**Background**

We are a toy maker that moulds its own plastic parts and assembles by hand. Our customers want a camera drone that folds into a daypack, flies outdoors and comes home by itself. We need a foldable camera quadcopter with its own hand-held remote, for first-time owners.

**Goals**

- Hover for 12 minutes on one charge, from a 7.4 V supply, drawing no more than 24 W.
- Lift at least 1.5 times its own weight on a half-full battery.
- Take-off mass under 250 g, to stay in the lightest class of the drone rules.
- Fold by hand, without tools, to fit a space of 170 x 160 x 80 mm. No arm may fold in flight.
- Film in 1920 x 1080. The owner sets the view before take-off, from level to at least 70 degrees down.
- Return to its take-off point on command, and answer the remote at 300 m in the open.
- Stand level on a hard floor, and show its position and heading at dusk.
- The remote holds a phone 60 to 75 mm wide.
- Owners change a damaged blade with a small screwdriver, and the battery without tools.

**Constraints**

- 100,000 sets a year.
- Factory cost of 30 US dollars for aircraft, battery and remote together.
- Dry weather, 0 to 40 °C.
- Both units charge from a 5 V supply through a micro-USB B lead. Video is stored on a microSD card.
- Our toolroom is short of capacity for moulds with sideways-moving cores. No more than five kinds of part may need them.
- Assembly staff use screwdrivers and hand presses. No step may depend on shimming or skilled adjustment.

---

**What 24 W and 250 g ask of the rotors**

Twelve minutes at 24 W takes 4.8 Wh. Two 900 mAh lithium cells in series hold 0.9 x 7.4 = 6.7 Wh, so 28% stays in reserve. The pack weighs 39 g.

I budget 190 g for the aircraft. My tally of the pieces comes to about 207 g, still to be weighed, and I size the lift on that.

At a given weight, ideal hover power falls as propeller diameter rises. Half the diameter would double it, so small propellers straight on small motors are out. I choose 154 mm. The rotors stand 181 mm apart along the body and at least 190 mm across, so the discs clear each other by 27 mm.

**Folding long arms into 170 mm**

These rotors need arms of 84.5 mm in front and 88.5 mm behind, on pivots 46 mm apart across the body. Two arms could fold in one line along each side. In 170 mm each gets 85 mm, which leaves 63 mm from pivot to rotor after the eye and the tip. Even straight abeam, the rotors are then 172 mm apart across the body. With the same 27 mm between the discs the propeller shrinks to 145 mm, and 23 W of hover power becomes 23 x 154 / 145 = 24.4 W. That misses the target.

So the arms fold in two layers. The front arms lie 25 mm higher, and the rear ones swing in beneath them. The rear hub's cap rises 18.3 mm above its arm's plane, and the shelf under the front pivot hangs 5 mm below the front plane. That leaves 1.7 mm, of which the pivot screw's head takes 1.4 mm. The 0.3 mm left must still be worked out against tolerances and the arms' play. The front arms must fold first and open last.

With the blades laid back, the aircraft measures about 145 x 141 x 69 mm.

**A motor lying in the arm**

A brushless motor could drive this propeller directly, but each needs a three-phase controller. The cost aim decides for brushed coreless motors, each with one transistor, shunt and diode.

A 10 x 20 mm motor gives 2 mN m rated. Hover takes 0.95 A x 1.4 mN m/A x 6 x 0.9 = 7.2 mN m at the rotor, so it needs a gear. At 6 : 1 and 90% the rotor gets about 10.5 mN m rated, and 21 mN m at the 2.8 A current limit. Full throttle draws 1.7 A, or 12.9 mN m. That is above the rating and meant for bursts. The controller doesn't limit their length yet; it must, by a heat test.

An upright motor beside a spur gear needs 20 + 5 mm plus two 1.1 mm walls, about 27 mm. The pod is 15.8 mm high with the motor lying down. Folded, the front pods lie close above the body's rear shoulders. Pods 11 mm taller would lift that layer and use up most of the 11 mm left under the 80 mm allowed. So the motor lies along the arm and drives a crown wheel.

The brass pinion has 9 teeth and the acetal wheel 54, at module 0.3. One seat of glass-filled nylon holds the motor's bore and both bearing seats, so the mesh doesn't depend on how the arm's two shells close. The motor stops against the seat's end wall and nothing is shimmed. The 2 mm stainless shaft runs in two 2 x 5 x 2.5 mm ball bearings.

**Arms that stay open**

Each arm turns on a 3.8 mm post between the body shells. A 1.5 mm rubber ring squeezed to 1.15 mm gives friction. A lobe on the arm's eye clicks behind a springy tongue of the lower shell and keeps the arm against its stop. It should take 0.055 N m to pass, 2.6 times the rotor's peak reaction of 0.021 N m. That depends on friction and must be tested.

**Blades that give way**

Each nylon blade swings 90 degrees either way on a 3.2 mm boss, and spin straightens it. At 5,900 rpm a blade of about 1.4 g, centred 38 mm from the shaft, pulls about 20 N. The thinnest wall of its eye, 1.6 mm, taken as a beam across the 3.4 mm bore, bends at 20 x 3.4 / 4 / (2.65 x 1.6² / 6) = 15 MPa. On a full battery it grows with the lift, to 15 x 98 / 86 = 17 MPa. Damp nylon yields at about 40 MPa, but fatigue is to be tested. The cap's screws clamp on the bosses, so they can't pinch the blades.

**Standing on three points**

Feet under the front pods would strike the body's rear shoulders when those arms fold. The aircraft stands on two clear feet under the rear pods and a hollow foot behind the camera. The rear feet and the front pods' lenses each house a lamp. Two more lamps in the nose show the heading.

**Camera, battery and boards**

The owner tilts the camera by hand, so I save a servo. Rubber rings hold it, and stops limit it to 0 and 80 degrees.

The battery slides in from the tail, with its charger inside, and a thumb tab frees it. Its 15 A blade connector carries 11.5 A with all motors at their limit.

The satellite receiver and compass sit at the front of the top shell. The two battery leads lie side by side, so that their fields nearly cancel there. The nose-lamp plug is of another series than the video plug, so the two can't be swapped. The arm leads pass round each post and out of the eye, and the rear ones keep a loop in the tail for folding.

**A remote that packs flat**

The grips turn behind the case and the phone holder shuts over its face. The holder's jaw opens from 49 to 85 mm. Its spring, at 0.47 N/mm and stretched 2 mm when shut, grips a 75 mm phone with 0.47 x 28 = 13 N.

**Moulds at 100,000 a year**

Shells, arms and covers are injection-moulded ABS, mostly 1.1 to 1.5 mm thick. Lenses and feet are clear polycarbonate. I split openings along the seams: the battery's mouth lies between the two body shells, and the card slot runs out to the belly cover's rim. The detent tongues of the arms and grips stand upright, with windows that let the mould reach under their noses. Only the lower shell, motor seat, remote front and holder base need side cores.

**Building and mending it**

Each arm is built first. The hub is pressed on while the shaft's head stands on an anvil, so no force passes the bearings. Boards, arms and battery tray go into the upturned top shell, then the lower shell closes it. Camera, belly cover, blades and battery follow.

Two screws free a pair of blades. The hub stays on its shaft for good, so a worn drive means a new arm assembly.

**Check against the brief**

- Hover of 12 minutes within 24 W: 3.1 A x 7.4 V = 23 W on paper; to be tested.
- Lift of 1.5 times the weight: 4 x 86 g / 207 g = 1.66 on a half-full battery, estimated; to be tested.
- Under 250 g: met on paper, at 190 g budgeted and 207 g tallied; to be weighed.
- Folded size: met, at 145 x 141 x 69 mm against 170 x 160 x 80 mm.
- Folding without tools: yes, but the 0.3 mm under the front pivots isn't proved. Staying open in flight: to be tested.
- Camera: met, with 1920 x 1080 and 80 degrees of tilt against 70.
- Return and 300 m range: to be tested. A +7 dBm transmitter and a -96 dBm receiver leave about 13 dB over free-space loss.
- Standing level: met, on three points at one height. Visibility at dusk: to be tested.
- Phone width: met, 49 to 85 mm against 60 to 75 mm.
- Blade and battery changes: met, by two screws and a thumb tab.
- Charging and card: met for the aircraft, with a micro-USB B socket in the battery and a microSD slot, but not yet for the remote. The remote has the mouth for its own socket, which must still be drawn.
- Volume: suited to moulding; line rate to be tested.
- Cost: not costed; to be priced against 30 US dollars before release. Brushed motors, hand tilt and few side cores serve it.
- Dry use at 0 to 40 °C: the cooling slots are open, so no rain. Motor heat at 40 °C and hover time at 0 °C are to be tested.
- Side cores: met, four kinds of part against five.
- No shimming: met. Besides screwdrivers and hand presses, the work does need glue, soldering and, for the battery's lid and the phone jaw, an ultrasonic welder. That goes beyond the tools in the brief, so before release I need the buyer's answer: can you set up stations for these jobs, or should suppliers deliver those groups ready-made, at a higher price?

Some weak spots stay open. Blade tips pass the body by only about 4 mm when a blade hangs in its play, an estimate still to be worked out with tolerances. Brushed motors wear; I must ask the buyer about spare arms. There is no hardware emergency stop; the controller cuts the motors. If its program hangs, the blades could go on turning near a hand, so the flight board carries a watchdog chip with its own clock. The control loop runs every 4 ms and sends it a pulse each time. After 0.1 s without one, or 25 missed loops, the chip resets the controller. Resistors then hold all four motors off, and they stay off until the owner starts them again. At 5,900 rpm a rotor makes about 10 turns in that 0.1 s, and then runs down without a brake. In the air a hang means a fall; the buyer must say whether that, and having no hardware stop, can stand. Before release the watchdog must be tried by halting the program while the motors run.

design.py (build123d, millimetres) builds the pieces and their assembly, and ends with product, the parts list, where each made piece names the folder of its shop programs. Its other words: bodies: what moves as one, the first standing still; joins: how the copies of a body hold; joints: a tree, each at 0 in the pose drawn; holds_by: the pair that keeps a setting, or hand, or load; stops: copies that meet at the end of a range; couples: gears, screws, belts and cables; followers: pushed along until they touch; springs: their two ends; cables: drawn only; order: each copy with the way it comes from, and how far; show: about six seconds of the product at work; beside: lies by the product; limbs: a latch, tab or flap that bends as part of its piece; yearly: how many are made in a year; spec: the ratings, loads, sizes and flows of such a product; drives: what moves each axis; tools: tool points with their payload; balances: it walks, flies, swims or balances. Part 1 of 3:

FILE: design.py
"""Folding camera quadcopter with four geared rotors, and its remote control."""
import functools
import math
from bisect import bisect
from itertools import accumulate

from build123d import *


# ---- Common sizes
WALL = 1.2
DRAFT = math.tan(math.radians(1.5))
RIB_DRAFT = math.tan(math.radians(0.7))
SEAM = 0.1  # gap between two shells
FINE, SMALL, LARGE = 1.4, 1.7, 2.2  # thread-forming screws
PILOT = {FINE: 1.1, SMALL: 1.35, LARGE: 1.75}
PASSAGE = {FINE: 1.6, SMALL: 1.9, LARGE: 2.4}
HEAD_ROOM = {FINE: 3.1, SMALL: 3.7, LARGE: 4.7}
NEST = 0.25  # play of a boss in the cup that locates it
KEY_PLAY = 0.3  # a key rests on its switch, with this much room over its flange

# ---- Detents: a lobe on the piece that turns rides over the nose of a springy tongue of the housing
FLANK, CREST, SLIT = 35, 0.25, 1.2  # slope and half the land of a lobe or nose; the gap that frees a tongue
NOSE_H = 2
# From the hinge's axis to the nose and to the tongue; how far the lobe lifts it; the tongue's width, length and thickness.
# Each tongue bends by 1.2 % at most. With a friction of 0.3 an arm clicks over at 0.055 N m, a grip at 0.1 and the open holder at 0.13.
ARM_DETENT = dict(nose=6.2, face=7.1, lift=0.6, width=12, length=10.8, thick=1.2)
GRIP_DETENT = dict(nose=7.9, face=9.4, lift=0.5, width=12, length=10.8, thick=1.5)
HOLDER_DETENT = dict(nose=5.2, face=6, lift=0.5, width=18, length=9.85, thick=1.25)

# ---- Body. The nose points to -y. Outlines are the left half, as corners (x, y, radius).
FLOOR_Z, REAR_SEAM_Z, FRONT_SEAM_Z = 19.5, 31.5, 57
SEAM_STEP = (-12.5, 6)  # the seam falls from its front to its rear height between these y
NOSE_Y, TAIL_Y = -86.5, 51.7
SIDE_LEAN = math.tan(math.radians(2.5))
NOSE_PLAN = [(25.6, NOSE_Y, 2.5), (27.3, -68, 30), (29.6, -57, 14)]
CANOPY_PLAN = [*NOSE_PLAN, (29.8, -34, 5), (16.1, -12.5, 8), (16.1, 12, 60)]
CROWN = [(-92, 58.3, 0.4), (-76, 60.3, 2), (-57, 62.9, 4.3), (-34, 64.8, 6), (-8, 65.4, 8.5), (22, 64.4, 10), (56, 61.4, 10.5)]  # y, height, drop at the side
CROWN_HALF, CANOPY_EDGE_R = 32, 2
SPONSON_PLAN = [(14, 13.8, 2), (30, 19.3, 2.5), (30.2, 51.2, 4)]
SHELF_PLAN = [(13, -68, 2), (28.6, -58.5, 3), (28.6, -39.5, 4), (13, -37, 2)]  # under the front arms
NOSE_FLOOR_Z = 47
SLOT_X = 17.4  # the arms' slots reach in to here
BAND_SEAM_Y, BAND_SEAM_R, BAND_LIFT = -75.5, 53.5, 0.02
LAMP_X, LAMP_Z, LAMP_D, LAMP_HOLE = 19.7, 53.2, 8.6, 5.4
BUTTON_Y, BUTTON_D, BUTTON_SEAT_Z, BUTTON_PROUD = 14, 10.5, 62.6, 3.3
DOTS_Y, DOT_PITCH, DOT_D, DOT_SEAT_Z = -2, 3.6, 1.4, 63.5  # four charge lamps
BAND_SCREWS = [(-9, -81), (9, -81)]
BAND_FOOT_Z = 52
BELLY_Z, BELLY_BOSS_Z = 13, 15.7
BELLY_SCREWS = [(-10, -47), (10, -47), (0, -8.5)]
NOSE_FOOT_Y = -45.5

# ---- Arms: x runs from the pivot to the rotor, z = 0 is the seam and the motor's axis
ARM_WALL = 1.1
EYE_R, POST_D, SHOULDER_D = 6, 4, 6
POST_JOINT_Z = -0.8  # the posts of the two shells meet here, inside the eye
HEEL_REACH, HEEL_T = 12.5, 1.6  # the shoulder that stops an open rear arm, and its thickness at the tip
NECK_HALF, NECK_DEPTH = 5.3, 3.6
SHELF_PLAY = 0.2
RING_BORE, RING_CORD, RING_GAP = 5, 1.5, 1.15  # friction ring and the gap that squeezes it
LEAD_R, LEAD_ARC = 3.95, 32  # the leads circle the post at this radius, and rise within this angle to each side
# A folded arm stops with its pod against the body.
# rows: x, y0, y1, height, depth, upper and lower edge radius, skew and rake of the section
ARMS = {
    "front": dict(pivot=(23, -46), z=49.5, angle=-31, fold=115.1, length=84.5, neck_top=5.7, neck=(18, 18), leads=150, screws=(27, 43),
                  rows=[(13.5, -7.1, 6, 6.5, 6.2, 1.9, 2.8, 0, 8), (21, -7.3, 6.3, 6.5, 6.5, 2, 3, 0, 0), (25.5, -7.4, 7.7, 6.5, 6.5, 2.1, 3.1, 0, 0), (36, -7.4, 7.7, 6.5, 6.5, 2.1, 3.2, 0, 0)]),
    "rear": dict(pivot=(23, 43), z=24.5, angle=33.5, fold=-121.2, length=88.5, neck_top=4.8, neck=(25, 35), leads=-152, screws=(38.5, 48),
                 rows=[(18, -6, 10, 6.5, 2.9, 2, 2, 20, 20), (28.5, -6.4, 9.5, 6.5, 3, 2, 2.1, 8, 4), (37, -7, 8.7, 6.5, 6.4, 2.1, 3.2, 0, 0)]),
}
# the pod, from the rotor's axis: x, half width, height, depth, upper and lower edge radius, rake
POD = [(-34, 7.4, 6.5, 6.5, 2.2, 3.2, 0), (-22, 7.7, 7.1, 7.2, 2.6, 3.5, 0), (-12, 9, 7.2, 7.9, 3, 4, 0), (-6, 10.4, 7.3, 8.4, 3.5, 4.3, 0), (0, 11.2, 7.3, 8.5, 3.7, 4.5, 0),
       (5, 10.5, 7.1, 8.4, 3.6, 4.4, 0), (9, 7.9, 6.5, 7.9, 3.1, 3.7, -1), (12, 5.7, 5.9, 7.2, 2.4, 2.8, -3), (15.8, 4.2, 5.3, 6.2, 1.9, 2, -6)]
POD_SCREW_X, ARM_SCREW_Z = 12.2, -1.8
VENTS = [(-24.2, 2.7, 4), (-19, 2.7, 4), (-21, 0, 6), (-24.5, -2.7, 6)]  # x, y toward the side to which the arm folds, length
LENS_L, LENS_W = 12, 7.6
LENS_SEAT_Z, LENS_FLANGE, LENS_RIM, LENS_TOP, POD_LAMP_Z = -7.7, 1, 0.9, -5.6, -6.8
FRONT_LENS_Z = -9.6

# ---- Rotor drive, in the arm's frame with the origin on the rotor's axis
MODULE, PINION_TEETH, WHEEL_TEETH, PRESSURE, PINION_SHIFT, BACKLASH = 0.3, 9, 54, 20, 0.25, 0.1
PINION_W, PINION_X, PINION_BORE = 3.2, -10.7, 0.985  # the bore is a press fit on the motor's shaft
WHEEL_IN, WHEEL_OUT, WHEEL_BACK_Z, WHEEL_HUB_Z = 8, 9.1, -3.2, -4.6
MOTOR_D, MOTOR_L, MOTOR_SHAFT, MOTOR_SHAFT_L, MOTOR_X = 10, 20, 1, 5, -12.4  # coreless motor 1020
SLEEVE_D, SLEEVE_L = 11.8, 10
SHAFT_D, WHEEL_SEAT_D, HUB_SEAT_D, JOURNAL_Z, SHAFT_TOP = 2, 2.1, 1.8, -0.4, 16
BEARING_D, BEARING_W = 5, 2.5  # MR52
SEAT_FLANGE = 1.2
COLLAR_D, COLLAR_Z = 14, 10.3

# ---- Propeller
HINGE_R, BOSS_D, BLADE_EYE_D, BLADE_NECK = 7.5, 3.2, 7.4, 5.8
HUB_Z, HUB_TOP, CAP_Z, CAP_TOP = 12.4, 13.5, 16.3, 17.7
BLADE_ROOT = 2.65
GATE_FLAT = 0.4  # depth of a flat behind the blade's eye, which keeps the gate's stub clear of the hub
CAP_SCREW_Z, SPIGOT_D, SPIGOT_H = 17.1, 3.6, 0.6  # the screws' heads are sunk to here, and a spigot centres the cap
PROP_ANGLE = 31
# rows: distance from the hinge, leading and trailing edge, their heights, camber, thickness
BLADE = [(4.6, 2.5, -2.5, 0, 0, 0.02, 2), (8, 4.3, -4.1, 0.2, -0.8, 0.3, 1.9), (13, 7, -8.6, 0.9, -3.1, 0.9, 1.6), (17.5, 8, -14.8, 1.4, -5.6, 1.4, 1.4), (29.5, 8.1, -13, 1.6, -4.6, 1.3, 1.3),
         (48.5, 7.3, -8.8, 2.3, -1.4, 0.9, 1.1), (65, 6.3, -5, 3.6, 1.7, 0.5, 1), (68.3, 5, -3.5, 3.8, 2.4, 0.3, 0.9), (69.5, 2.8, -1.2, 3.7, 3, 0.1, 0.9)]
BLADE_EDGE = 0.65  # land on both edges

# ---- Camera
CAMERA_Y, CAMERA_TILT = -63.5, 80
CAMERA_W, CAMERA_H, CAMERA_L, BEZEL_Y = 16.6, 13, 14, -9.8
TRUNNION_D, TRUNNION_END, STOP_END = 4.5, 10.6, 12.2
BAY_HALF, BAY_BACK_Y, BAY_TOP_Z = 9.2, -51.5, 32.5
VIDEO_X, VIDEO_Y, VIDEO_Z, VIDEO_W, VIDEO_L = 2.6, -27.5, 15, 20, 30
CARD_Y, CARD_Z, CARD_W = 7.5, 1.2, 11  # the microSD card, 15 x 11 x 1, from the video board's origin

# ---- Battery, tray and boards
PACK_W, PACK_H, PACK_FRONT_Y, PACK_WALL, PACK_Z = 27.6, 19, -25, 1.1, FLOOR_Z + WALL
PACK_REAR_Y, PACK_LID = 55.5, 1.1
CELL_W, CELL_T, CELL_L, CELL_Y = 24, 15, 60, -14.5  # two 752460 pouches in series, with a tenth of their thickness free for swelling
PACK_PLAY, PACK_GUIDES = 0.25, (-17, 8)  # at each side, and the y of the ribs that guide it
CATCH_ROOT_Y, CATCH_Y, CATCH_W, CATCH_T, CATCH_TRAVEL, BARB = 36.5, 50, 14, 1.4, 1.9, 1  # 6 N on its tab free the catch
CHARGER_Y, CHARGER_W, CHARGER_H, CHARGER_T, CHARGE_LAMP_X = 47.1, 23, 12, 1, 6.8
USB_W, USB_H = 7.5, 2.6  # micro-USB B
PLUG_W, PLUG_H, PLUG_EAR = 10, 5, 1
PLUG_EAR_Y, SOCKET_EAR_Y = -2.5, 1.15  # from the battery's front to the ears of the two halves of its connector
PLUG_Z = PACK_Z + PACK_H - PACK_LID - PLUG_H / 2
TRAY_Z, TRAY_CUP_Z = PACK_Z + PACK_H + 0.15, 44.5
TRAY_SCREWS = [(x, y) for x in (-7, 7) for y in (-37, 37)]
BOARD_Z, BOARD_T, BOARD_W, BOARD_Y = 54, 1, 28, (-33, 29)
BOARD_SCREWS = [(x, y) for x in (-10, 10) for y in (-29.5, 25.5)]
SWITCH_H, SWITCH_TRAVEL = 4.3, 0.25
GNSS_Y, GNSS_Z, GNSS_SCREW_X = -53, 52, 10.7

# JST sockets for side entry: pitch, width beyond the pins, length ahead of their origin and behind it, height
JST = {"EH": (2.5, 5, 6.7, 1.5, 4.2), "GH": (1.25, 4.5, 2.45, 1.6, 4.25), "PH": (2, 3.9, 6.25, 1.35, 4.8), "SH": (1, 3, 2.6, 1.65, 2.9)}
PLUG_GRIP = 2  # a plug stands so far out of its socket
SOCKET_X, SOCKET_ROWS = 6.8, {"front": (-13, 0), "rear": (5.6, 180)}  # the arms' sockets: y of the pins, and the turn from facing the nose
VIDEO_SOCKET, GNSS_SOCKET, LAMP_SOCKET = (6.5, 0.2), (-6.5, 0.2), (0, -29.7)
SUPPLY_PADS = [(0, -24.7), (0, -21.3)]  # minus and plus, in the lane between the front plugs
AERIAL_PAD, BAROMETER, WATCHDOG = (-5.9, 27.5), (-9.4, 1.4), (8, 17)

# ---- Remote: x to the right, y toward the phone holder, z out of its face
RC_WALL = 1.5
RC_PLAN = [(22, -29.5, 8), (64.3, -24, 3.6), (66, -2, 60), (65.2, 21, 5), (61.5, 24.8, 5), (30, 31.5, 8)]
RC_SEAM_Z, RC_SHELF_Z, RC_BACK_Z = -17.5, -21.5, -32.5
RC_TUB = [(44.5, -9.5, 4), (48.5, -5.6, 2), (62, -5.6, 4.5), (62, 21.5, 6), (30, 28.3, 8)]
RECESS_PLAN, RECESS_Z, PANEL_T = [(19.4, -33), (27.4, 15.6)], -4.5, 1
NOTCH_HALF, NOTCH_Y = 20.2, -26.5
STICK_X, STICK_Y, STICK_Z, STICK_TILT, DOME_R = 46.5, -0.5, -8.5, 25, 12.5
POT_PINS = 7.85  # from the stick's centre to the pins of its potentiometers
LEVER_D, LEVER_FLATS, LEVER_TOP, STEM_D, STEM_TOP = 3, 2.2, 10, 4, 22  # above the stick's centre
KEY_D, KEY_PITCH, KEY_Y, POWER_KEY, POWER_WELL_Z = 7.4, 11.8, -16.5, (-30, -17), -1.5
KEY_PROUD, POWER_KEY_PROUD = 3.7, 4.1
CAP_D, CAP_RIM_Z = 10.4, 2.2
RC_LAMP = (14.5, -2.8)
RC_BOARD_Z, RC_BOARD_T = -15.5, 1.2  # its top face
RC_BOARD_PLAN = [(18, -24.75, 5), (48, -22.5, 1), (48, -12, 1.5), (60, -12, 1), (60, 18, 1)]
RC_BOARD_SCREWS = [(-19, -7), (19, -7), (-56, 14), (56, 14)]
RC_SCREWS, RC_SCREW_Z = [(-37, 22), (37, 22)], -13
RC_CELL_Y, RC_CELL_SOCKET_X = 6, 27
RC_AERIAL_PAD = (-27, 15)
GRIP_X, GRIP_Y, GRIP_FOLD, GRIP_EYE_R, GRIP_POST_D, GRIP_POST_L = 56.5, -18, 90, 6.4, 5, 7.7
GRIP_PLAN = [(-4.2, 0), (-2.9, -37, 8), (-1.2, -41, 8), (-1.2, -50, 5), (3.5, -56.3, 2.6), (10, -50, 6), (9.4, -37, 30), (5.2, 0)]
GRIP_T = 10
GRIP_LUG = 1.2  # half the width of the lug on its eye
HOLDER_Y, HOLDER_Z, HOLDER_OPEN, HOLDER_PIN_D, HOLDER_PIN_L = 25, 1.5, 150, 2, 16
KNUCKLE_HALF, KNUCKLE_R, KNUCKLE_END, CHEEK_IN, CHEEK_OUT = 21.6, 5, 9, 21.85, 29.5
CHEEK_Y, CHEEK_TOP, CHEEK_FLARE = (16.9, 30), 5, math.tan(math.radians(9))
REST_HALF, REST_Y, REST_WALL = 20.5, 37.4, 2.4  # the open holder leans on this rest behind it
HOLDER_NOSE_TURN = 280  # where the nose of its detent stands, from +y about the hinge
SLIDE_PLAN, PHONE_Z, LEDGE_Y, JAW_Y, JAW_TOP, JAW_TRAVEL = [(26.6, KNUCKLE_END), (19, 59.2)], 3.5, 2.5, 52.3, 13, 36
PAD_L, PAD_W, PAD_T = 30, 6, 0.5  # rubber on the ledge and the jaw
TONGUE_HALF, TONGUE_END, LUG_Y = 12, 57.5, (9.5, 11.8)
# The spring pulls 0.47 N a millimetre: 11 N on a phone 71 wide, and 18 N at the stop.
SPRING_D, SPRING_WIRE, SPRING_FREE, SPRING_COILS = 5.6, 0.7, 38.6, 44
SPRING_Y, SPRING_Z, SPRING_POST = (13.4, 54), (PHONE_Z - KNUCKLE_R) / 2, 2.6  # it is hooked round a bar of the base and a post of the slide, and its lengths count between the two
REMOTE = Pos(-30, -218, -RC_BACK_Z) * Rot(0, 0, -22)


# ======== Shapes that many pieces use

def outline(corners, inset=0.0):
    """A closed wire through corners (x, y) or (x, y, radius), anticlockwise, moved in by inset."""
    spots, runs = [Vector(*c[:2]) for c in corners], []
    for k, corner in enumerate(corners):
        a, b = (spots[k] - spots[k - 1]).normalized(), (spots[(k + 1) % len(spots)] - spots[k]).normalized()
        turn = math.atan2(a.cross(b).Z, a.dot(b))
        tip = spots[k] + Vector(-a.Y - b.Y, a.X + b.X) * (inset / (1 + a.dot(b)))
        if len(corner) < 3:
            runs.append([tip])
            continue
        radius = max(corner[2] - inset * math.copysign(1, turn), 0.2)
        leg = radius * math.tan(abs(turn) / 2)
        runs.append([tip - a * leg, tip + (b - a).normalized() * radius * (1 / math.cos(turn / 2) - 1), tip + b * leg])
    edges = []
    for run, following in zip(runs, runs[1:] + runs[:1]):
        if len(run) == 3:
            edges.append(Edge.make_three_point_arc(*run))
        edges.append(Edge.make_line(run[-1], following[0]))
    return Wire(edges)


def paired(half):
    """The corners of a whole outline from those of its +x half."""
    return [*half, *((-c[0], *c[1:]) for c in reversed(half))]


def oblong(x0, x1, y0, y1, *radius):
    return [(x0, y0, *radius), (x1, y0, *radius), (x1, y1, *radius), (x0, y1, *radius)]


def stack(corners, *levels):
    """A solid through levels (z, inset) of one outline; a level may bring corners of its own."""
    return Solid.make_loft([outline(own[0] if own else corners, inset).moved(Pos(0, 0, z)) for z, inset, *own in levels], ruled=True)


def rib(corners, tip, root, draft=RIB_DRAFT):
    """A drafted prism that has the outline at the height tip and grows toward the height root."""
    return stack(corners, *sorted([(tip, 0), (root, -draft * abs(root - tip))]))


def peg(x, y, d, tip, root, draft=RIB_DRAFT):
    """A drafted boss, or a core pin, d across at the height tip."""
    foot = Plane((x, y, tip), x_dir=(1, 0, 0), z_dir=(0, 0, root - tip))
    return Solid.make_cone(d / 2, d / 2 + draft * abs(root - tip), abs(root - tip), foot) if draft else Solid.make_cylinder(d / 2, abs(root - tip), foot)


def pilot(x, y, screw, mouth, floor):
    """A pilot hole for a thread-forming screw, with a lead-in at its mouth."""
    way, r = math.copysign(1, floor - mouth), PILOT[screw] / 2
    side = [(0, mouth - way * 0.5), (r + 0.2, mouth - way * 0.5), (r + 0.2, mouth), (r + 0.025, mouth + way * 0.3), (r + 0.025 - RIB_DRAFT * abs(floor - mouth), floor), (0, floor)]
    return turned(side).moved(Pos(x, y))


def lead_in(x, y, d, tip):
    """The ring that a chamfer of 0.3 takes off the lower end of a post."""
    return turned([(d / 2 - 0.5, tip - 0.2), (d / 2 + 0.3, tip - 0.2), (d / 2 + 0.3, tip + 0.6)]).moved(Pos(x, y))


def turned(side):
    """The solid that the side (radius, z) sweeps about z."""
    return Solid.revolve(Face(Wire.make_polygon([(r, 0, z) for r, z in side])), 360, Axis.Z)


def slab(x0, x1, y0, y1, z0, z1):
    return Solid.make_box(x1 - x0, y1 - y0, z1 - z0, Plane((x0, y0, z0)))


def across(side, x0, x1):
    """The side view (y, z), drawn out from x0 to x1."""
    return Solid.extrude(Face(Plane.YZ.offset(x0) * outline(side)), (x1 - x0, 0, 0))


def rod(d, start, end):
    way = Vector(end) - Vector(start)
    return Solid.make_cylinder(d / 2, way.length, Plane(start, z_dir=way))


def tooth_half(depth):
    """Half the width of a detent's lobe or nose, so far behind its tip."""
    return CREST + depth / math.tan(math.radians(FLANK))


def tooth(tip, foot):
    """The corners of a detent's lobe or nose, which points along x from foot to tip."""
    half = tooth_half(abs(tip - foot))
    corners = [(foot, -half), (tip, -CREST), (tip, CREST), (foot, half)]
    return corners if tip > foot else corners[::-1]


def lobe_tip(detent):
    return detent["nose"] + detent["lift"]


def lobe_turn(detent):
    """The angle between a lobe and its nose when the nose's corner touches the lobe's flank."""
    slope = math.radians(FLANK)
    flank = lobe_tip(detent) * math.cos(slope) + CREST * math.sin(slope) + 0.02
    return math.degrees(slope - math.acos(flank / detent["nose"]) + CREST / detent["nose"])


def upright_tongue(nose, face, width, length, thick, lift):
    """A detent's tongue that stands on z = 0 beside a hinge on the z axis. Its nose lies at its top."""
    plan = oblong(face, face + thick - 0.05, -width / 2, width / 2)
    return [stack(plan, (-0.3, -0.11), (length, 0)), stack(tooth(nose, face + 0.3), (length - NOSE_H, 0), (length - 0.4, 0.02), (length, 0.2))]


def nose_window(nose, face, length, **sizes):
    """The mould reaches the underside of an upright tongue's nose through this."""
    half = tooth_half(face - nose) + 0.3
    return rib(oblong(nose - 0.6, face - 0.01, -half, half), length - NOSE_H, -3)


def sides(*shapes):
    """The shapes and their mirror images across x = 0."""
    return [*shapes, *(s.mirror(Plane.YZ) for s in shapes)]


def eased(rows, count):
    """Rows at even steps, on curves that pass through the given ones and never overshoot them."""
    steps = [math.hypot(b[0] - a[0], max(abs(b[1] - a[1]), abs(b[2] - a[2]))) for a, b in zip(rows, rows[1:])]
    rates = [[(v - u) / h for u, v in zip(a, b)] for a, b, h in zip(rows, rows[1:], steps)]
    slopes = [rates[0], *([2 * p * q / (p + q) if p * q > 0 else 0 for p, q in zip(a, b)] for a, b in zip(rates, rates[1:])), rates[-1]]
    starts, out = [0, *accumulate(steps)], []
    for i in range(count):
        run = starts[-1] * i / (count - 1)
        k = min(bisect(starts, run), len(steps)) - 1
        t, h = (run - starts[k]) / steps[k], steps[k]
        out.append([(1 + 2 * t) * (1 - t) ** 2 * a + t * (1 - t) ** 2 * h * p + t * t * (3 - 2 * t) * b + t * t * (t - 1) * h * q
                    for a, b, p, q in zip(rows[k], rows[k + 1], slopes[k], slopes[k + 1])])
    return out


def arch(y, half, top, drop, base):
    """A section across y with a flat base and an arched top."""
    left, right = (-half, y, top - drop), (half, y, top - drop)
    return Wire([Edge.make_three_point_arc(left, (0, y, top), right), *Wire.make_polygon([right, (half, y, base), (-half, y, base), left], close=False).edges()])


def top_edges(solid):
    """The edges round the face that lies highest."""
    return max(solid.faces(), key=lambda f: f.center().Z if f.normal_at().Z > 0.5 else -1e3).edges()


# ======== The skin. With wall, each body is the room that lies so far inside it.

@functools.cache
def crown(wall=0.0):
    return Solid.make_loft([arch(y, CROWN_HALF, top - wall, drop, 20) for y, top, drop in CROWN])


@functools.cache
def below_seam(lift=0.0):
    front, rear = SEAM_STEP
    return across([(-120, -30), (90, -30), (90, REAR_SEAM_Z + lift), (rear + lift / 2, REAR_SEAM_Z + lift), (front + lift / 2, FRONT_SEAM_Z + lift), (-120, FRONT_SEAM_Z + lift)], -70, 70)


def canopy_walls(wall):
    def level(z, tail_y):
        lean = (z - FRONT_SEAM_Z) * SIDE_LEAN
        return z, wall + lean, paired([*CANOPY_PLAN, (14.7, tail_y + lean, 3.2)])
    return stack(None, level(28 - wall, TAIL_Y + 0.15), level(50, TAIL_Y - 0.8), level(68, 45.5))


@functools.cache
def canopy(wall=0.0):
    """The crowned back of the body, with the wings over the front pivots."""
    with BuildPart() as body:
        add(canopy_walls(wall))
        add(crown(wall), mode=Mode.INTERSECT)
        fillet(top_edges(body.part), CANOPY_EDGE_R - wall)
    return body.part


@functools.cache
def sponson_roof(wall=0.0):
    """The hollow blends that run from the back down over the rear pivots."""
    def section(y, inner, middle, outer):
        half = [(32, y, 20), (32, y, outer - wall * 1.05), (20.5 - wall * 0.6, y, middle - wall * 0.9), (14.6 - wall, y, inner - wall * 0.8)]
        other = [(-x, y, z) for x, y, z in half]
        return Wire([Edge.make_line(*half[:2]), Edge.make_three_point_arc(*half[1:]), Edge.make_line(half[3], other[3]),
                     Edge.make_three_point_arc(*other[:0:-1]), Edge.make_line(other[1], other[0]), Edge.make_line(other[0], half[0])])
    with BuildPart() as body:
        add(Solid.make_loft([section(11, 39.5, 37.6, 36.3), section(33, 54, 43.5, 36.3), section(54, 57, 44.2, 36.3)], ruled=True))
        add(stack(paired(SPONSON_PLAN), (27.5 - wall, wall - 4 * SIDE_LEAN), (60, wall + 28.5 * SIDE_LEAN)), mode=Mode.INTERSECT)
    return body.part


@functools.cache
def top_body(wall=0.0):
    return canopy(wall) + sponson_roof(wall)


def hull(wall=0.0):
    """The narrow tub that holds the battery, with the chin under the nose."""
    def level(z, chin, waist, flank, tail, inset=0.0):
        return z, wall + inset, paired([(*chin, 2.5), (waist - 0.3, -50, 30), (waist, -14, 30), (flank, 8, 30), (*tail, 1.8)])
    floor = ((13.4, -73.5), 15.4, 15.45, (15.4, TAIL_Y - 0.4))
    edge = [level(FLOOR_Z + wall, *floor, inset=0.8 - wall / 2), level(FLOOR_Z + wall / 2 + 1, *floor)] if wall < WALL else [level(FLOOR_Z + wall, *floor)]
    return stack(None, *edge, level(REAR_SEAM_Z, (14, -75.6), 15.65, 17.2, (15.85, TAIL_Y)), level(37.5 + wall / 2, (14.2, -77), 15.76, 17.3, (15.95, TAIL_Y + 0.1)),
                 level(45.3 + wall / 2, (14.5, NOSE_Y + 0.5), 15.9, 17.4, (16.05, TAIL_Y + 0.2)), level(59 + wall, (14.8, NOSE_Y + 0.25), 16.15, 17.6, (16.2, TAIL_Y + 0.4)))


def nose(wall=0.0):
    """The wide part under the band, which carries the lamps."""
    def level(z, inset):
        (x, y, r), cheek, end = NOSE_PLAN
        return z, wall + inset, paired([(x, y - min(inset, 0.18), r), cheek, (*end[:2], 1.8)])
    edge = [level(NOSE_FLOOR_Z + wall, 1.6 - wall / 2), level(NOSE_FLOOR_Z + 1.4 + wall / 2, 0.35)]
    return stack(None, *edge, level(58.5 + wall, -0.06))


def shelf(wall=0.0):
    foot = ARMS["front"]["z"] - NECK_DEPTH - SHELF_PLAY - WALL
    return stack(paired(SHELF_PLAN), (foot + wall, wall + 0.35), (58 + wall, wall))


def sponson_floor(wall=0.0):
    return stack(paired(SPONSON_PLAN), (FLOOR_Z + wall, wall + 0.5), (REAR_SEAM_Z + 1.5 + wall, wall - 0.06))


def belly(wall=0.0):
    """The cover under the front of the hull."""
    def level(z, inset, front, rear):
        return z, wall + inset, paired([(12.7, front, 3.2), (14.4, -50, 30), (14.6, rear, 4)])
    return stack(None, level(BELLY_Z + wall, 1.8 - wall / 2, -71.5, -4), level(BELLY_Z + 1.6 + wall / 2, 0.5, -71.5, -1), level(FLOOR_Z + wall, -0.1 * wall, -72.7, 4))


@functools.cache
def arm_body(kind, side, wall=0.0):
    """The upper (side 1) or lower (side -1) half of an arm: eye, neck, beam and pod."""
    arm = ARMS[kind]
    rows = eased([*arm["rows"], *((arm["length"] + x, -half, half, *rest, 0, rake) for x, half, *rest, rake in POD)], 28)
    sections = []
    for k, (x, y0, y1, top, depth, r_top, r_depth, skew, rake) in enumerate(rows):
        before, after = rows[max(k - 1, 0)], rows[min(k + 1, len(rows) - 1)]
        steep = math.hypot(1, (after[2] - before[2]) / (after[0] - before[0]))
        high, radius = ((top, r_top) if side > 0 else (depth, r_depth))
        shift = wall * 1.1 * (max(1 - k / 4, 0) - max(1 - (len(rows) - 1 - k) / 4, 0))
        y0, y1 = ((y + way * wall * steep) / math.cos(math.radians(skew)) for y, way in ((y0, 1), (y1, -1)))
        high, lean = (high - wall) / math.cos(math.radians(rake)), 0.06 * steep
        corners = [(y0 - lean * wall, -wall), (y1 + lean * wall, -wall), (y1 - lean * high, high, radius - wall), (y0 + lean * high, high, radius - wall)]
        sections.append((Plane.YZ * outline(corners)).moved(Pos(x + shift) * Rot(0, 0, skew) * Rot(0, rake, 0)))
    high = (arm["neck_top"] if side > 0 else NECK_DEPTH) - wall
    with BuildPart() as body:
        add(Solid.make_loft(sections))
        add(stack(oblong(0, arm["neck"][side < 0], -NECK_HALF, NECK_HALF), (-wall, wall * (1 - DRAFT)), (high - 0.6 + wall / 4, wall + high * DRAFT), (high, wall * 0.75 + 0.7)))
        add(peg(0, 0, 2 * (EYE_R - wall - high * DRAFT), high, -wall, DRAFT))
        if side < 0:
            mirror(about=Plane.XY, mode=Mode.REPLACE)
    return body.part


def blade_rows():
    return eased(BLADE, 30)


def blade_section(span, lead, trail, z_lead, z_trail, camber, thick):
    middle, z_middle = (lead + trail) / 2, (z_lead + z_trail) / 2 + camber
    upper, lower = ([(span, lead, z_lead + way * BLADE_EDGE / 2), (span, middle, z_middle + way * thick / 2), (span, trail, z_trail + way * BLADE_EDGE / 2)] for way in (1, -1))
    return Wire([Edge.make_spline(upper, parameters=[0, 0.5, 1]), Edge.make_line(upper[2], lower[2]), Edge.make_spline(lower[::-1], parameters=[0, 0.5, 1]), Edge.make_line(lower[0], upper[0])])


def arm_place(kind, hand, fold=0.0):
    """Where an arm lies: hand 1 is the left one (+x), -1 the right one."""
    arm = ARMS[kind]
    angle = arm["angle"] + fold
    return Pos(hand * arm["pivot"][0], arm["pivot"][1], arm["z"]) * Rot(0, 0, angle if hand > 0 else 180 - angle)


def pod_place(kind, hand):
    return arm_place(kind, hand) * Pos(ARMS[kind]["length"])


def hub_place(kind, hand):
    return Pos(pod_place(kind, hand).position) * Rot(0, 0, PROP_ANGLE * hand * (1 if kind == "front" else -1))


# ======== Body

def band_zone(more=0.0):
    """All that lies ahead of the curved seam between the top shell and the nose band."""
    return slab(-40, 40, -100, -60, 45, 70) - peg(0, BAND_SEAM_Y + BAND_SEAM_R, 2 * (BAND_SEAM_R - more), 40, 75, 0)


def pack_opening(side):
    """The mouth for the battery in the tail of the top shell (1) or the lower shell (-1)."""
    tip, root = (PACK_Z + PACK_H + 0.3, 25) if side > 0 else (PACK_Z, 40)
    return rib(oblong(-PACK_W / 2 - 0.25, PACK_W / 2 + 0.25, TAIL_Y - 4, TAIL_Y + 25), tip, root)


def shelf_z(kind):
    return ARMS[kind]["z"] - NECK_DEPTH - SHELF_PLAY


def make_top_shell():
    with BuildPart() as inside:
        for arm in ARMS.values():  # a post for each arm, and four ribs that bear on its eye
            cross = rib(oblong(-SHOULDER_D / 2, SHOULDER_D / 2, -0.6, 0.6), arm["z"] + arm["neck_top"], 70)
            add(sides(peg(*arm["pivot"], POST_D - 0.2, arm["z"] + POST_JOINT_Z, 70), *(cross.moved(Pos(*arm["pivot"]) * Rot(0, 0, turn)) for turn in (45, 135))))
        brace = rib(oblong(0, 15, -0.55, 0.55), REAR_SEAM_Z + 0.6, 70)  # ties the long rear posts to the wall
        add(sides(*(brace.moved(Pos(*ARMS["rear"]["pivot"]) * Rot(0, 0, turn)) for turn in (-45, 45))))
        add([peg(x, y, 3.6, BOARD_Z + BOARD_T, 70) for x, y in BOARD_SCREWS])
        add([peg(x, y, 3.6, TRAY_CUP_Z, 70) for x, y in TRAY_SCREWS])
        add(sides(peg(GNSS_SCREW_X, GNSS_Y, 3.6, GNSS_Z + 1, 70)))
        add(sides(rib(oblong(14.7, 15.9, -37, -11), FRONT_SEAM_Z + SEAM, 70)))  # closes the body under each wing
        add([rib(oblong(-7, 7, y - 0.6, y + 0.6), 58.5, 70) for y in {y for x, y in TRAY_SCREWS}])
        add(peg(0, BUTTON_Y, BUTTON_D + 2.6, BUTTON_SEAT_Z, 70))
        add(rib(oblong(-1.8, 1.8, DOTS_Y - 7.2, DOTS_Y + 7.2, 1), DOT_SEAT_Z, 70))
        add(top_body(WALL / 2) + below_seam(), mode=Mode.INTERSECT)
    with BuildPart() as shell:
        add(top_body())
        add([top_body(WALL), below_seam(SEAM), band_zone(SEAM), pack_opening(1)], mode=Mode.SUBTRACT)
        add(inside.part)
        for arm in ARMS.values():
            tip = arm["z"] + POST_JOINT_Z
            add(sides(pilot(*arm["pivot"], SMALL, tip, tip + 5), lead_in(*arm["pivot"], POST_D - 0.2, tip)), mode=Mode.SUBTRACT)
        add([pilot(x, y, SMALL, BOARD_Z + BOARD_T, 61.5) for x, y in BOARD_SCREWS], mode=Mode.SUBTRACT)
        add([pilot(x, y, SMALL, TRAY_CUP_Z, TRAY_CUP_Z + 6.5) for x, y in TRAY_SCREWS], mode=Mode.SUBTRACT)
        add(sides(pilot(GNSS_SCREW_X, GNSS_Y, SMALL, GNSS_Z + 1, 60.5)), mode=Mode.SUBTRACT)
        add(peg(0, BUTTON_Y, BUTTON_D + 0.3, 60, 70, 0), mode=Mode.SUBTRACT)
        with BuildSketch(Plane.XY.offset(58.5)):
            with Locations((0, DOTS_Y)), GridLocations(0, DOT_PITCH, 1, 4):
                Circle(DOT_D / 2)
            for hand in (1, -1):  # three slanted slots on each shoulder
                with Locations((hand * 13.2, -8)), GridLocations(0, 3.4, 1, 3):
                    SlotOverall(3.4, 1.1, rotation=hand * 50)
        extrude(amount=12, mode=Mode.SUBTRACT)
    return shell.part


def band_body(wall=0.0):
    """The front of the canopy, with a faceted brow over each lamp."""
    brow = stack(None, (56 - wall, wall, [(12.8, -86.25), (25, -86.25), (26.7, -62), (16.5, -62)]), (58.4 - wall / 2, wall, [(14.4, -86.1), (24.3, -86.1), (26, -62), (18, -62)]),
                 (60.3 - wall, wall * 0.6, [(17, -85.7), (22.4, -85.7), (24, -62), (20, -62)]))
    return canopy(wall) + sides(brow)


def make_nose_band():
    with BuildPart() as band:
        add(band_body())
        add(band_zone(), mode=Mode.INTERSECT)
        add([band_body(WALL), below_seam(BAND_LIFT)], mode=Mode.SUBTRACT)
        add([peg(x, y, 3.6, BAND_FOOT_Z, 58.9) for x, y in BAND_SCREWS])
        add([pilot(x, y, SMALL, BAND_FOOT_Z, 58) for x, y in BAND_SCREWS], mode=Mode.SUBTRACT)
    return band.part


def camera_bay(wall=0.0):
    """The room between the cheeks, with the seats of the camera's trunnions."""
    room = stack(oblong(-BAY_HALF, BAY_HALF, -95, BAY_BACK_Y), (FLOOR_Z - 8, -wall - 8 * RIB_DRAFT), (BAY_TOP_Z + wall, -wall + 13 * RIB_DRAFT))
    reach = STOP_END + 0.2 + wall / 2
    return room + rod(TRUNNION_D + 0.2 + 2 * wall, (-reach, CAMERA_Y, FLOOR_Z), (reach, CAMERA_Y, FLOOR_Z))


def ring_lead_in(side):
    """A chamfer that leads the camera's rings into the lower shell (1) or the belly cover (-1)."""
    return stack(oblong(-BAY_HALF, BAY_HALF, CAMERA_Y - 3.6, CAMERA_Y + 3.6), *sorted([(FLOOR_Z - side * 0.4, -0.7), (FLOOR_Z + side * 1.3, 0.15)]))


def arm_slots():
    """Where the arms swing. One side of each slot stops its arm when open."""
    flank = lambda kind, x, y: tuple((arm_place(kind, 1) * Pos(x, y)).position)[:2]
    front = [flank("front", -2, -NECK_HALF), flank("front", 45, -NECK_HALF), (62, -30), (SLOT_X, -30), (SLOT_X, -48)]
    rear = [(SLOT_X, 8), (62, 8), (62, 60), flank("rear", 20, NECK_HALF), flank("rear", 0, NECK_HALF), (SLOT_X, 45)]
    return sides(rib(front, shelf_z("front"), FRONT_SEAM_Z + 2), rib(rear, shelf_z("rear"), REAR_SEAM_Z + 2))


def heel():
    """A buttress on the tail of the sponson. The open rear arm bears on its whole length."""
    flank = lambda x, y: tuple((arm_place("rear", 1) * Pos(x, NECK_HALF + y)).position)[:2]
    tail, (x, y) = SPONSON_PLAN[-1][1], flank(HEEL_REACH, HEEL_T)
    plan = [(14.6, tail - 1.2), flank(4.6, -0.6), flank(HEEL_REACH, -0.6), (x, y), (x - 2, y), (21, tail + 1.3), (14.6, tail + 0.2)]
    return stack(plan, (FLOOR_Z, 0.15), (REAR_SEAM_Z, 0))


def lower_body(wall=0.0):
    return hull(wall) + nose(wall) + shelf(wall) + sponson_floor(wall) - camera_bay(wall)


def band_screw_wells(more=0.0):
    return [peg(x, y, HEAD_ROOM[SMALL] + 2 * more, BAND_FOOT_Z - WALL + more, 30) for x, y in BAND_SCREWS]


def lamp_holes():
    return sides(rod(LAMP_HOLE, (LAMP_X, NOSE_Y - 1, LAMP_Z), (LAMP_X, NOSE_Y + WALL + 0.5, LAMP_Z)))


def detent_place(kind):
    """On the shelf under the left arm's pivot, with x toward the middle of the body."""
    return Pos(*ARMS[kind]["pivot"], shelf_z(kind)) * Rot(0, 0, 180)


def arm_windows():
    return sides(*(nose_window(**ARM_DETENT).moved(detent_place(kind)) for kind in ARMS))


def pack_guide(y):
    """A rib on the hull's side with a lead-in toward the tail."""
    x = PACK_W / 2 + PACK_PLAY - 0.05
    return stack([(x, y), (15.2, y), (15.2, y + 2.4), (x + 0.5, y + 2.4), (x, y + 1)], (PACK_Z - 0.3, -0.12), (REAR_SEAM_Z + 2.5, 0))


def make_lower_shell():
    with BuildPart() as room:
        add([shelf(WALL), sponson_floor(WALL)])
        add([rib(paired([(17.3, 8), (15.95, TAIL_Y + 2)]), REAR_SEAM_Z + 4, FLOOR_Z), rib(paired([(15.1, -72), (15.9, -50), (16.1, -30)]), FRONT_SEAM_Z + 3, 40)], mode=Mode.SUBTRACT)  # the hull's sides run on through both
        add([hull(WALL), nose(WALL)])
        add([camera_bay(WALL), *band_screw_wells(1)], mode=Mode.SUBTRACT)
    with BuildPart() as shell:
        add(lower_body())
        add(below_seam(), mode=Mode.INTERSECT)
        add(room.part, mode=Mode.SUBTRACT)
        add(sides(heel()))
        add([*arm_slots(), pack_opening(-1), ring_lead_in(1)], mode=Mode.SUBTRACT)
        add(sides(peg(*ARMS["rear"]["pivot"], 2 * lobe_tip(ARM_DETENT) + 0.4, shelf_z("rear"), REAR_SEAM_Z + 1)), mode=Mode.SUBTRACT)  # the lobe passes the heel
        for kind in ARMS:  # beside each eye the hull's side is a tongue, which holds the open arm against its stop
            half = ARM_DETENT["width"] / 2 + SLIT
            add(sides(rib(oblong(EYE_R - 0.8, EYE_R + 3.5, -half, half), 0, 13).moved(detent_place(kind))), mode=Mode.SUBTRACT)
            add(sides(*(part.moved(detent_place(kind)) for part in upright_tongue(**ARM_DETENT))))
        add(arm_windows(), mode=Mode.SUBTRACT)
        add([peg(x, y, 5.4, BAND_FOOT_Z + 0.8, BAND_FOOT_Z - 1) for x, y in BAND_SCREWS])
        add([*band_screw_wells(), *(peg(x, y, 3.6 + NEST, BAND_FOOT_Z, 60) for x, y in BAND_SCREWS)], mode=Mode.SUBTRACT)
        for kind, arm in ARMS.items():  # the lower half of each arm's post
            r, root, tip = POST_D / 2 - 0.1, shelf_z(kind), arm["z"] + POST_JOINT_Z
            add(sides(turned([(0, root - 0.3), (r + 0.35, root - 0.3), (r + 0.35, root), (r + 0.04, root + 0.3), (r, tip - 0.3), (r - 0.3, tip), (0, tip)]).moved(Pos(*arm["pivot"]))))
        add(sides(*(pack_guide(y) for y in PACK_GUIDES)))  # they guide the battery
        prop_y, prop_top = PACK_FRONT_Y - 3.5, PLUG_Z - PLUG_H / 2 - 0.05  # two crossed ribs shut the battery's plug in the tray
        add([rib(oblong(-3.5, 3.5, prop_y - 0.55, prop_y + 0.55), prop_top, PACK_Z - 0.3), rib(oblong(-0.55, 0.55, prop_y - 2.5, prop_y + 2), prop_top, PACK_Z - 0.3)])
        add([peg(x, y, 3.6, BELLY_BOSS_Z, FLOOR_Z + 0.4) for x, y in BELLY_SCREWS])
        add([pilot(x, y, SMALL, BELLY_BOSS_Z, FLOOR_Z + 0.55) for x, y in BELLY_SCREWS], mode=Mode.SUBTRACT)
        with BuildSketch(Plane.XY.offset(FLOOR_Z - 1)):
            with Locations((0, -40)):
                RectangleRounded(8, 7, 1.5)  # way for the video cable
        extrude(amount=WALL + 1.1, mode=Mode.SUBTRACT)
        add([peg(x, y, PASSAGE[SMALL], 45, 55, 0) for x, y in BAND_SCREWS], mode=Mode.SUBTRACT)
        for kind, arm in ARMS.items():
            add(sides(peg(*arm["pivot"], PASSAGE[SMALL], shelf_z(kind) - 2, arm["z"], 0)), mode=Mode.SUBTRACT)
        add(lamp_holes(), mode=Mode.SUBTRACT)
    return shell.part


def belly_notch(wall=0.0):
    return stack(oblong(-BAY_HALF, BAY_HALF, -95, BAY_BACK_Y), (-2, -wall - 0.26), (FLOOR_Z + 2, -wall + 0.02))


def belly_screw_wells(more=0.0):
    return [peg(x, y, HEAD_ROOM[SMALL] + 2 * more, BELLY_BOSS_Z - WALL + more, 10) for x, y in BELLY_SCREWS]


def belly_room(wall):
    return belly(wall) & rib(oblong(-20, 20, BAY_BACK_Y + wall, 20), BELLY_Z, FLOOR_Z + 2)


def belly_seats():
    """The lower seats of the trunnions, the pockets that limit the tilt, and the way for the flex."""
    r, tilt = TRUNNION_D / 2 + 0.1, math.radians(CAMERA_TILT)
    wedge = across([(CAMERA_Y - 5, FLOOR_Z + 1), (CAMERA_Y - 5, FLOOR_Z - 5), (CAMERA_Y - 5 * math.cos(tilt), FLOOR_Z - 5 * math.sin(tilt)), (CAMERA_Y, FLOOR_Z), (CAMERA_Y, FLOOR_Z + 1)], 0, 20)
    seat, pocket = (rod(2 * r, (BAY_HALF - 0.2, CAMERA_Y, FLOOR_Z), (end, CAMERA_Y, FLOOR_Z)) for end in (TRUNNION_END + 0.1, STOP_END + 0.15))
    return [*sides(seat + (pocket & wedge)), slab(-4, 4, BAY_BACK_Y - 0.2, BAY_BACK_Y + 2, FLOOR_Z - 2, FLOOR_Z + 1)]


def card_slot():
    """The memory card goes in through the left side of the belly cover."""
    y = VIDEO_Y + CARD_Y
    return rib(oblong(VIDEO_X + VIDEO_W / 2 - 1, 20, y - CARD_W / 2 - 0.6, y + CARD_W / 2 + 0.6), VIDEO_Z + CARD_Z - 0.7, FLOOR_Z + 1, 0.1)


def nose_foot(wall=0.0):
    """The hollow foot behind the camera."""
    plan = lambda x, y: oblong(-x, x, NOSE_FOOT_Y - y, NOSE_FOOT_Y + y, 2)
    return stack(None, (wall, wall, plan(4.5, 2.6)), (BELLY_Z + 0.3 + wall, wall, plan(6.5, 4)))


def make_belly_cover():
    with BuildPart() as cover:
        add([belly(), nose_foot()])
        add([belly_notch(), belly_room(WALL), nose_foot(WALL), *belly_seats(), ring_lead_in(-1), card_slot()], mode=Mode.SUBTRACT)
        add([peg(x, y, 5.6, BELLY_BOSS_Z + 0.7, BELLY_Z + 0.9) for x, y in BELLY_SCREWS])
        add([*belly_screw_wells(), *(peg(x, y, 3.6 + NEST, BELLY_BOSS_Z, FLOOR_Z) for x, y in BELLY_SCREWS)], mode=Mode.SUBTRACT)
        add([peg(x, y, PASSAGE[SMALL], 10, FLOOR_Z, 0) for x, y in BELLY_SCREWS], mode=Mode.SUBTRACT)
        add([rib(oblong(-8, 8, y - 0.5, y + 0.5), VIDEO_Z, BELLY_Z + 0.9) for y in (VIDEO_Y - 12.5, VIDEO_Y + 12.5)])  # the video board lies on these
        edge = VIDEO_X - VIDEO_W / 2 - 0.1
        add(rib(oblong(edge - 1.1, edge, VIDEO_Y + CARD_Y - 4, VIDEO_Y + CARD_Y + 4), VIDEO_Z + 1.5, BELLY_Z + 0.9))  # takes the push of the card
        with BuildSketch(Plane.XY.offset(BELLY_Z - 1)):
            with Locations((0, VIDEO_Y)), GridLocations(3.2, 0, 5, 1):
                SlotOverall(18, 1.3, rotation=90)  # cooling slots
        extrude(amount=3, mode=Mode.SUBTRACT)
    return cover.part


def make_nose_lens():
    """Along z: a bright rim and a dome outside the nose, and a spigot that takes a 3 mm lamp."""
    spigot = LAMP_HOLE / 2 - 0.08
    with BuildPart() as lens:
        with BuildSketch(Plane.XZ):
            with BuildLine():
                Polyline((0, 1.3), (0.9, 1), (1.58, 0.1), (1.58, -2.9), (spigot - 0.2, -2.9), (spigot, -2.6), (spigot, 0), (LAMP_D / 2, 0), (LAMP_D / 2 - 0.1, 1), (3.7, 1.4), (3.2, 1.1), (2.6, 1.1))
                TangentArc((0, 2.4), (2.6, 1.1), tangent=(1, 0))
                Line((0, 2.4), (0, 1.3))
            make_face()
        revolve(axis=Axis.Z)
    return lens.part


def key(d, proud, stem):
    """A hollow push button: its flange lies under z = 0, and its stem reaches down to the switch."""
    r = d / 2
    with BuildPart() as cap:
        with BuildSketch(Plane.XZ):
            with BuildLine():
                Polyline((0, proud), (0, -stem), (1.1, -stem), (1.25, proud - 1.4), (r - 1.15, proud - 1.5), (r - 1.05, -1), (r + 0.8, -1), (r + 0.8, 0), (r, 0), (r - 0.05, proud - 0.6), (r - 0.4, proud - 0.25))
                TangentArc((0, proud), (r - 0.4, proud - 0.25), tangent=(1, 0))
            make_face()
        revolve(axis=Axis.Z)
    return cap.part


def make_power_button():
    return key(BUTTON_D, BUTTON_PROUD, BUTTON_SEAT_Z - KEY_PLAY - (BOARD_Z + BOARD_T + SWITCH_H))


def make_light_guide():
    with BuildPart() as guide:
        add(rib(oblong(-1.2, 1.2, -6.7, 6.7, 0.6), -1.4, 0))
        for k in range(4):
            y = (k - 1.5) * DOT_PITCH
            add([peg(0, y, DOT_D - 0.15, 1.8, -0.5, 0), peg(0, y, 1.7, BOARD_Z + BOARD_T + 1.5 - DOT_SEAT_Z, -1)])
    return guide.part

def connector_pocket(ear_y, y0, y1, floor, mouth):
    """The seat of one half of the battery's connector: its ears lie in two slots, with a wall ahead of them and behind."""
    ears = oblong(-PLUG_W / 2 - PLUG_EAR - 0.08, PLUG_W / 2 + PLUG_EAR + 0.08, PACK_FRONT_Y + ear_y - 0.05, PACK_FRONT_Y + ear_y + PLUG_EAR + 0.05)
    return rib(oblong(-PLUG_W / 2 - 0.08, PLUG_W / 2 + 0.08, PACK_FRONT_Y + y0, PACK_FRONT_Y + y1), floor, mouth) + rib(ears, floor, mouth)


def tray_cups(more=0.0):
    return [peg(x, y, HEAD_ROOM[SMALL] + 2 * more, TRAY_CUP_Z - WALL + more, TRAY_Z - 1) for x, y in TRAY_SCREWS]


def make_battery_tray():
    with BuildPart() as tray:
        with BuildSketch(Plane.XY.offset(TRAY_Z)):
            add(Face(outline([(-3.7, -31, 1), (3.7, -31, 1), *paired([(3.7, -41, 1), (10.6, -41, 2), (10.6, -29, 1), (13.6, -27, 1), (13.6, 29, 2), (10.6, 33, 2), (10.6, 41, 2)])])))
            with Locations((0, 4)), GridLocations(11, 17, 2, 3):
                RectangleRounded(8, 13, 2, mode=Mode.SUBTRACT)
        extrude(amount=WALL)
        add([peg(x, y, 5.7, TRAY_CUP_Z, TRAY_Z + 0.5) for x, y in TRAY_SCREWS])
        add(rib(oblong(-12.5, 12.5, PACK_FRONT_Y - 1.4, PACK_FRONT_Y - 0.2), 30, TRAY_Z + 0.5))  # the battery stops here
        add(rib(oblong(-7.3, 7.3, PACK_FRONT_Y + PLUG_EAR_Y - 1.5, PACK_FRONT_Y - 1), PLUG_Z - PLUG_H / 2, TRAY_Z + 0.5))  # backs the plug
        add([rib(oblong(x - 0.55, x + 0.55, -26, 28), TRAY_Z + 3, TRAY_Z + 0.5) for x in (-11.5, 11.5)])
        add([rib(oblong(x - 0.55, x + 0.55, y + 2, -20.5), TRAY_CUP_Z - 0.5, TRAY_Z + 0.5) for x, y in TRAY_SCREWS if y < 0])  # carry the battery's push to the screws
        add([*tray_cups(), connector_pocket(PLUG_EAR_Y, -6, 1, PLUG_Z + PLUG_H / 2, 25)], mode=Mode.SUBTRACT)
        add([peg(x, y, PASSAGE[SMALL], TRAY_Z, 50, 0) for x, y in TRAY_SCREWS], mode=Mode.SUBTRACT)
    return tray.part


def pack_outline():
    return oblong(-PACK_W / 2, PACK_W / 2, PACK_FRONT_Y, PACK_REAR_Y, 1.6)


def pack_body(wall=0.0):
    rim = PACK_H - PACK_LID
    return stack(pack_outline(), (wall, wall + (rim - wall) * RIB_DRAFT), (rim + wall, wall * (1 - RIB_DRAFT)))


def pack_notches():
    """The seat of the socket, and the notch whose floor stops the catch."""
    half = CATCH_W / 2 + 0.4
    stop = rib(oblong(-half, half, PACK_REAR_Y - 3, PACK_REAR_Y + 8), PACK_H - CATCH_T - CATCH_TRAVEL, PACK_H + 2)
    return [connector_pocket(SOCKET_EAR_Y, -8, 6, PLUG_Z - PLUG_H / 2 - PACK_Z, PACK_H + 2), stop]


def make_battery_case():
    rim, behind = PACK_H - PACK_LID, CHARGER_Y + CHARGER_T
    with BuildPart() as case:
        add(pack_body())
        add([stack(oblong(x - 0.6, x + 0.6, PACK_REAR_Y - 0.7, PACK_REAR_Y + 0.9, 0.4), (2, 0.15), (rim, 0)) for x in range(-9, 10, 3)])  # finger ribs
        add(pack_body(PACK_WALL), mode=Mode.SUBTRACT)
        add(sides(rib(oblong(PLUG_W / 2 + 0.3, 7.2, PACK_FRONT_Y + 0.6, PACK_FRONT_Y + SOCKET_EAR_Y + PLUG_EAR + 1.3), rim, 0.5)))  # they back the socket
        add(rib(oblong(-9, 9, CHARGER_Y - 1.2, CHARGER_Y - 0.1), 6, 0.5))  # parts the cell from the charger
        add(sides(rib(oblong(9.5, PACK_W / 2 - 0.8, behind + 0.15, behind + 1.15), 10, 0.5)))
        add(pack_notches(), mode=Mode.SUBTRACT)
        with BuildSketch():  # for the charger's micro-USB B socket and its lamp
            with Locations((0, behind + USB_H / 2)):
                RectangleRounded(USB_W + 0.3, USB_H + 0.1, 0.3)
            with Locations((CHARGE_LAMP_X, behind + 0.9)):
                Circle(0.7)
        extrude(amount=PACK_WALL, mode=Mode.SUBTRACT)
    return case.part


def make_battery_lid():
    with BuildPart() as lid:
        add(stack(pack_outline(), (0, 0), (PACK_LID - 0.4, 0), (PACK_LID, 0.4)))
        with BuildSketch():  # a lip that locates it for welding
            with Locations((0, (PACK_FRONT_Y + PACK_REAR_Y) / 2)):
                RectangleRounded(PACK_W - 2 * PACK_WALL - NEST, PACK_REAR_Y - PACK_FRONT_Y - 2 * PACK_WALL - NEST, 1)
                RectangleRounded(PACK_W - 2 * PACK_WALL - 2, PACK_REAR_Y - PACK_FRONT_Y - 2 * PACK_WALL - 2, 0.3, mode=Mode.SUBTRACT)
            with Locations((0, PACK_FRONT_Y), (0, PACK_REAR_Y)):
                Rectangle(CATCH_W + 2 * SLIT, 6, mode=Mode.SUBTRACT)
        extrude(amount=-0.6)
        add(sides(peg(CHARGER_W / 2 - 1.6, CHARGER_Y + CHARGER_T / 2, 1.6, PACK_WALL + CHARGER_H + 0.05 + PACK_LID - PACK_H, 0.3)))  # they hold the charger down
        # The catch is a tongue of the lid. Its barb lies inside the top shell's tail, and the thumb presses its tab
        add(slab(-CATCH_W / 2, CATCH_W / 2, CATCH_ROOT_Y - 3, PACK_REAR_Y, PACK_LID - CATCH_T, 0.1))
        top = PACK_LID + 0.3 + BARB
        add(across([(CATCH_Y - 3.8, PACK_LID - 0.2), (CATCH_Y, PACK_LID - 0.2), (CATCH_Y, top), (CATCH_Y - 0.6, top)], -4, 4))
        add(rib(oblong(-CATCH_W / 2 + 0.5, CATCH_W / 2 - 0.5, PACK_REAR_Y - 2.3, PACK_REAR_Y - 0.5, 0.6), PACK_LID + 2.2, 0.5))
        add(sides(slab(CATCH_W / 2, CATCH_W / 2 + SLIT, CATCH_ROOT_Y, PACK_REAR_Y + 1, -1, 2)), mode=Mode.SUBTRACT)
    return lid.part


def camera_body(wall=0.0):
    return stack(oblong(-CAMERA_W / 2, CAMERA_W / 2, -CAMERA_L / 2, CAMERA_L / 2, 2.6), (-wall, wall), (4.6 - wall / 2, wall + 0.15), (5.9 - wall * 0.8, wall * 0.8 + 0.8), (CAMERA_H / 2 - wall, wall * 0.4 + 2))


def camera_openings():
    return [rod(7.15, (0, BEZEL_Y - 1, 0), (0, 1, 0)), slab(-3.3, 3.3, 5, CAMERA_L / 2 + 1, -0.4, 0.4)]


def camera_half(trunnion_end):
    with BuildPart() as half:
        add(camera_body())
        with BuildSketch(Plane.XZ.offset(CAMERA_L / 2 - 1)):
            Ellipse(6.3, 4.7)  # the oval bezel
        extrude(amount=-BEZEL_Y - CAMERA_L / 2 + 1)
        add(rod(TRUNNION_D, (-trunnion_end, 0, 0), (trunnion_end, 0, 0)))
        add(camera_body(1.1), mode=Mode.SUBTRACT)
        add(rib(oblong(-7.5, 7.5, -0.3, 0.7), 0, 5.6))  # holds the lens module against the back wall
        add([*camera_openings(), slab(-20, 20, -20, 20, -10, 0)], mode=Mode.SUBTRACT)
    return half.part


def make_camera_top():
    """Its half of each trunnion is longer, and meets the stops in the belly cover."""
    return camera_half(STOP_END)


def make_camera_bottom():
    return camera_half(TRUNNION_END)


def circuit_board(corners, thickness, holes):
    with BuildPart() as board:
        with BuildSketch():
            add(Face(outline(corners)))
            with Locations(*holes):
                Circle(1, mode=Mode.SUBTRACT)
        extrude(amount=thickness)
    return board.part


def flight_board_outline():
    return oblong(-BOARD_W / 2, BOARD_W / 2, *BOARD_Y, 1.5)


def make_flight_board():
    return circuit_board(flight_board_outline(), BOARD_T, BOARD_SCREWS)


# ======== Arms, drives and propellers

def arm_screws(kind):
    """Each screw of an arm: x, and the height of the face that it clamps to."""
    arm = ARMS[kind]
    return [*((x, 0) for x in arm["screws"]), (arm["length"] + POD_SCREW_X, SEAT_FLANGE)]


def lead_slot(kind):
    """The leads rise out of the eye through this."""
    with BuildPart() as slot:
        with BuildSketch(Plane.XY.offset(2)):
            SlotArc(Edge.make_circle(LEAD_R, start_angle=ARMS[kind]["leads"] - LEAD_ARC, end_angle=ARMS[kind]["leads"] + LEAD_ARC), 1.5)
        extrude(amount=6)
    return slot.part


def lead_gate(kind):
    """A slit from that slot out to the seam: the leads are laid in through it with their plug on."""
    turn = ARMS[kind]["leads"] + math.copysign(LEAD_ARC - 6, ARMS[kind]["leads"])
    return rib(oblong(LEAD_R, EYE_R + 1, -0.6, 0.6), 9, -1).moved(Rot(0, 0, turn))


def arm_lobe(kind):
    """It lies just behind the nose of the hull's tongue when the arm is open."""
    arm, point = ARMS[kind], tooth(lobe_tip(ARM_DETENT), EYE_R - 0.3)
    foot, half = LEAD_R + 0.9, point[-1][1]
    lobe = rib([(foot, -half), *point, (foot, half)], ARM_DETENT["length"] - NECK_DEPTH - SHELF_PLAY, 0, math.tan(math.radians(0.55)))
    return lobe.moved(Rot(0, 0, 180 - arm["angle"] - math.copysign(lobe_turn(ARM_DETENT), arm["fold"])))


@functools.cache
def arm_shell(kind):
    arm = ARMS[kind]
    rotor, sleeve = arm["length"], arm["length"] + MOTOR_X - SLEEVE_L / 2
    with BuildPart() as inside:
        add(peg(0, 0, SHOULDER_D + 0.1, 0, 9))
        add([peg(x, 0, 3.1, z - 0.6 * (z == 0), 9) for x, z in arm_screws(kind)])
        add(peg(rotor, 0, COLLAR_D + 2.2, 2.8, 9, DRAFT))
        add([rib(oblong(x - 0.5, x + 0.5, -9, 9), 3, 9) for x in (sum(arm["screws"]) / 2, rotor - 35)])
        add(rib(oblong(sleeve + 3, sleeve + 4, -3, 3), 3.5, 9))  # saddle on the motor's sleeve
        add(rod(SLEEVE_D, (sleeve - 6, 0, 0), (sleeve + 6, 0, 0)), mode=Mode.SUBTRACT)
        add(arm_body(kind, 1, ARM_WALL / 2), mode=Mode.INTERSECT)
    with BuildPart() as shell:
        add([arm_body(kind, 1), arm_lobe(kind)])
        add(arm_body(kind, 1, ARM_WALL), mode=Mode.SUBTRACT)
        add(inside.part)
        add([peg(0, 0, POST_D + 0.04, -1, 9), peg(rotor, 0, COLLAR_D - 0.15, 9, 1, DRAFT), lead_slot(kind), lead_gate(kind)], mode=Mode.SUBTRACT)
        add([pilot(x, 0, FINE, z - 0.55 * (z == 0), 5 - 0.2 * (z > 0)) for x, z in arm_screws(kind)], mode=Mode.SUBTRACT)
        with BuildSketch(Plane.XY.offset(4.2)):
            for x, y, length in VENTS:
                with Locations((rotor + x, y * math.copysign(1, arm["fold"]))):
                    SlotOverall(length, 1.1)
        extrude(amount=5, mode=Mode.SUBTRACT)
    return shell.part


def arm_wells(kind, more=0.0):
    """Pockets in the underside of an arm's cover: for the screw heads, the friction ring and the flange of the foot or lens."""
    ring = peg(0, 0, RING_BORE + 2 * RING_CORD + 0.3 + 2 * more, RING_GAP - NECK_DEPTH - SHELF_PLAY + more, -12)
    flange = rib(lens_outline(LENS_RIM + 0.1 + more), LENS_SEAT_Z + more, -12).moved(Pos(ARMS[kind]["length"]))
    return [ring, flange, *(peg(x, 0, HEAD_ROOM[FINE] + 2 * more, ARM_SCREW_Z + more, -12) for x, z in arm_screws(kind))]
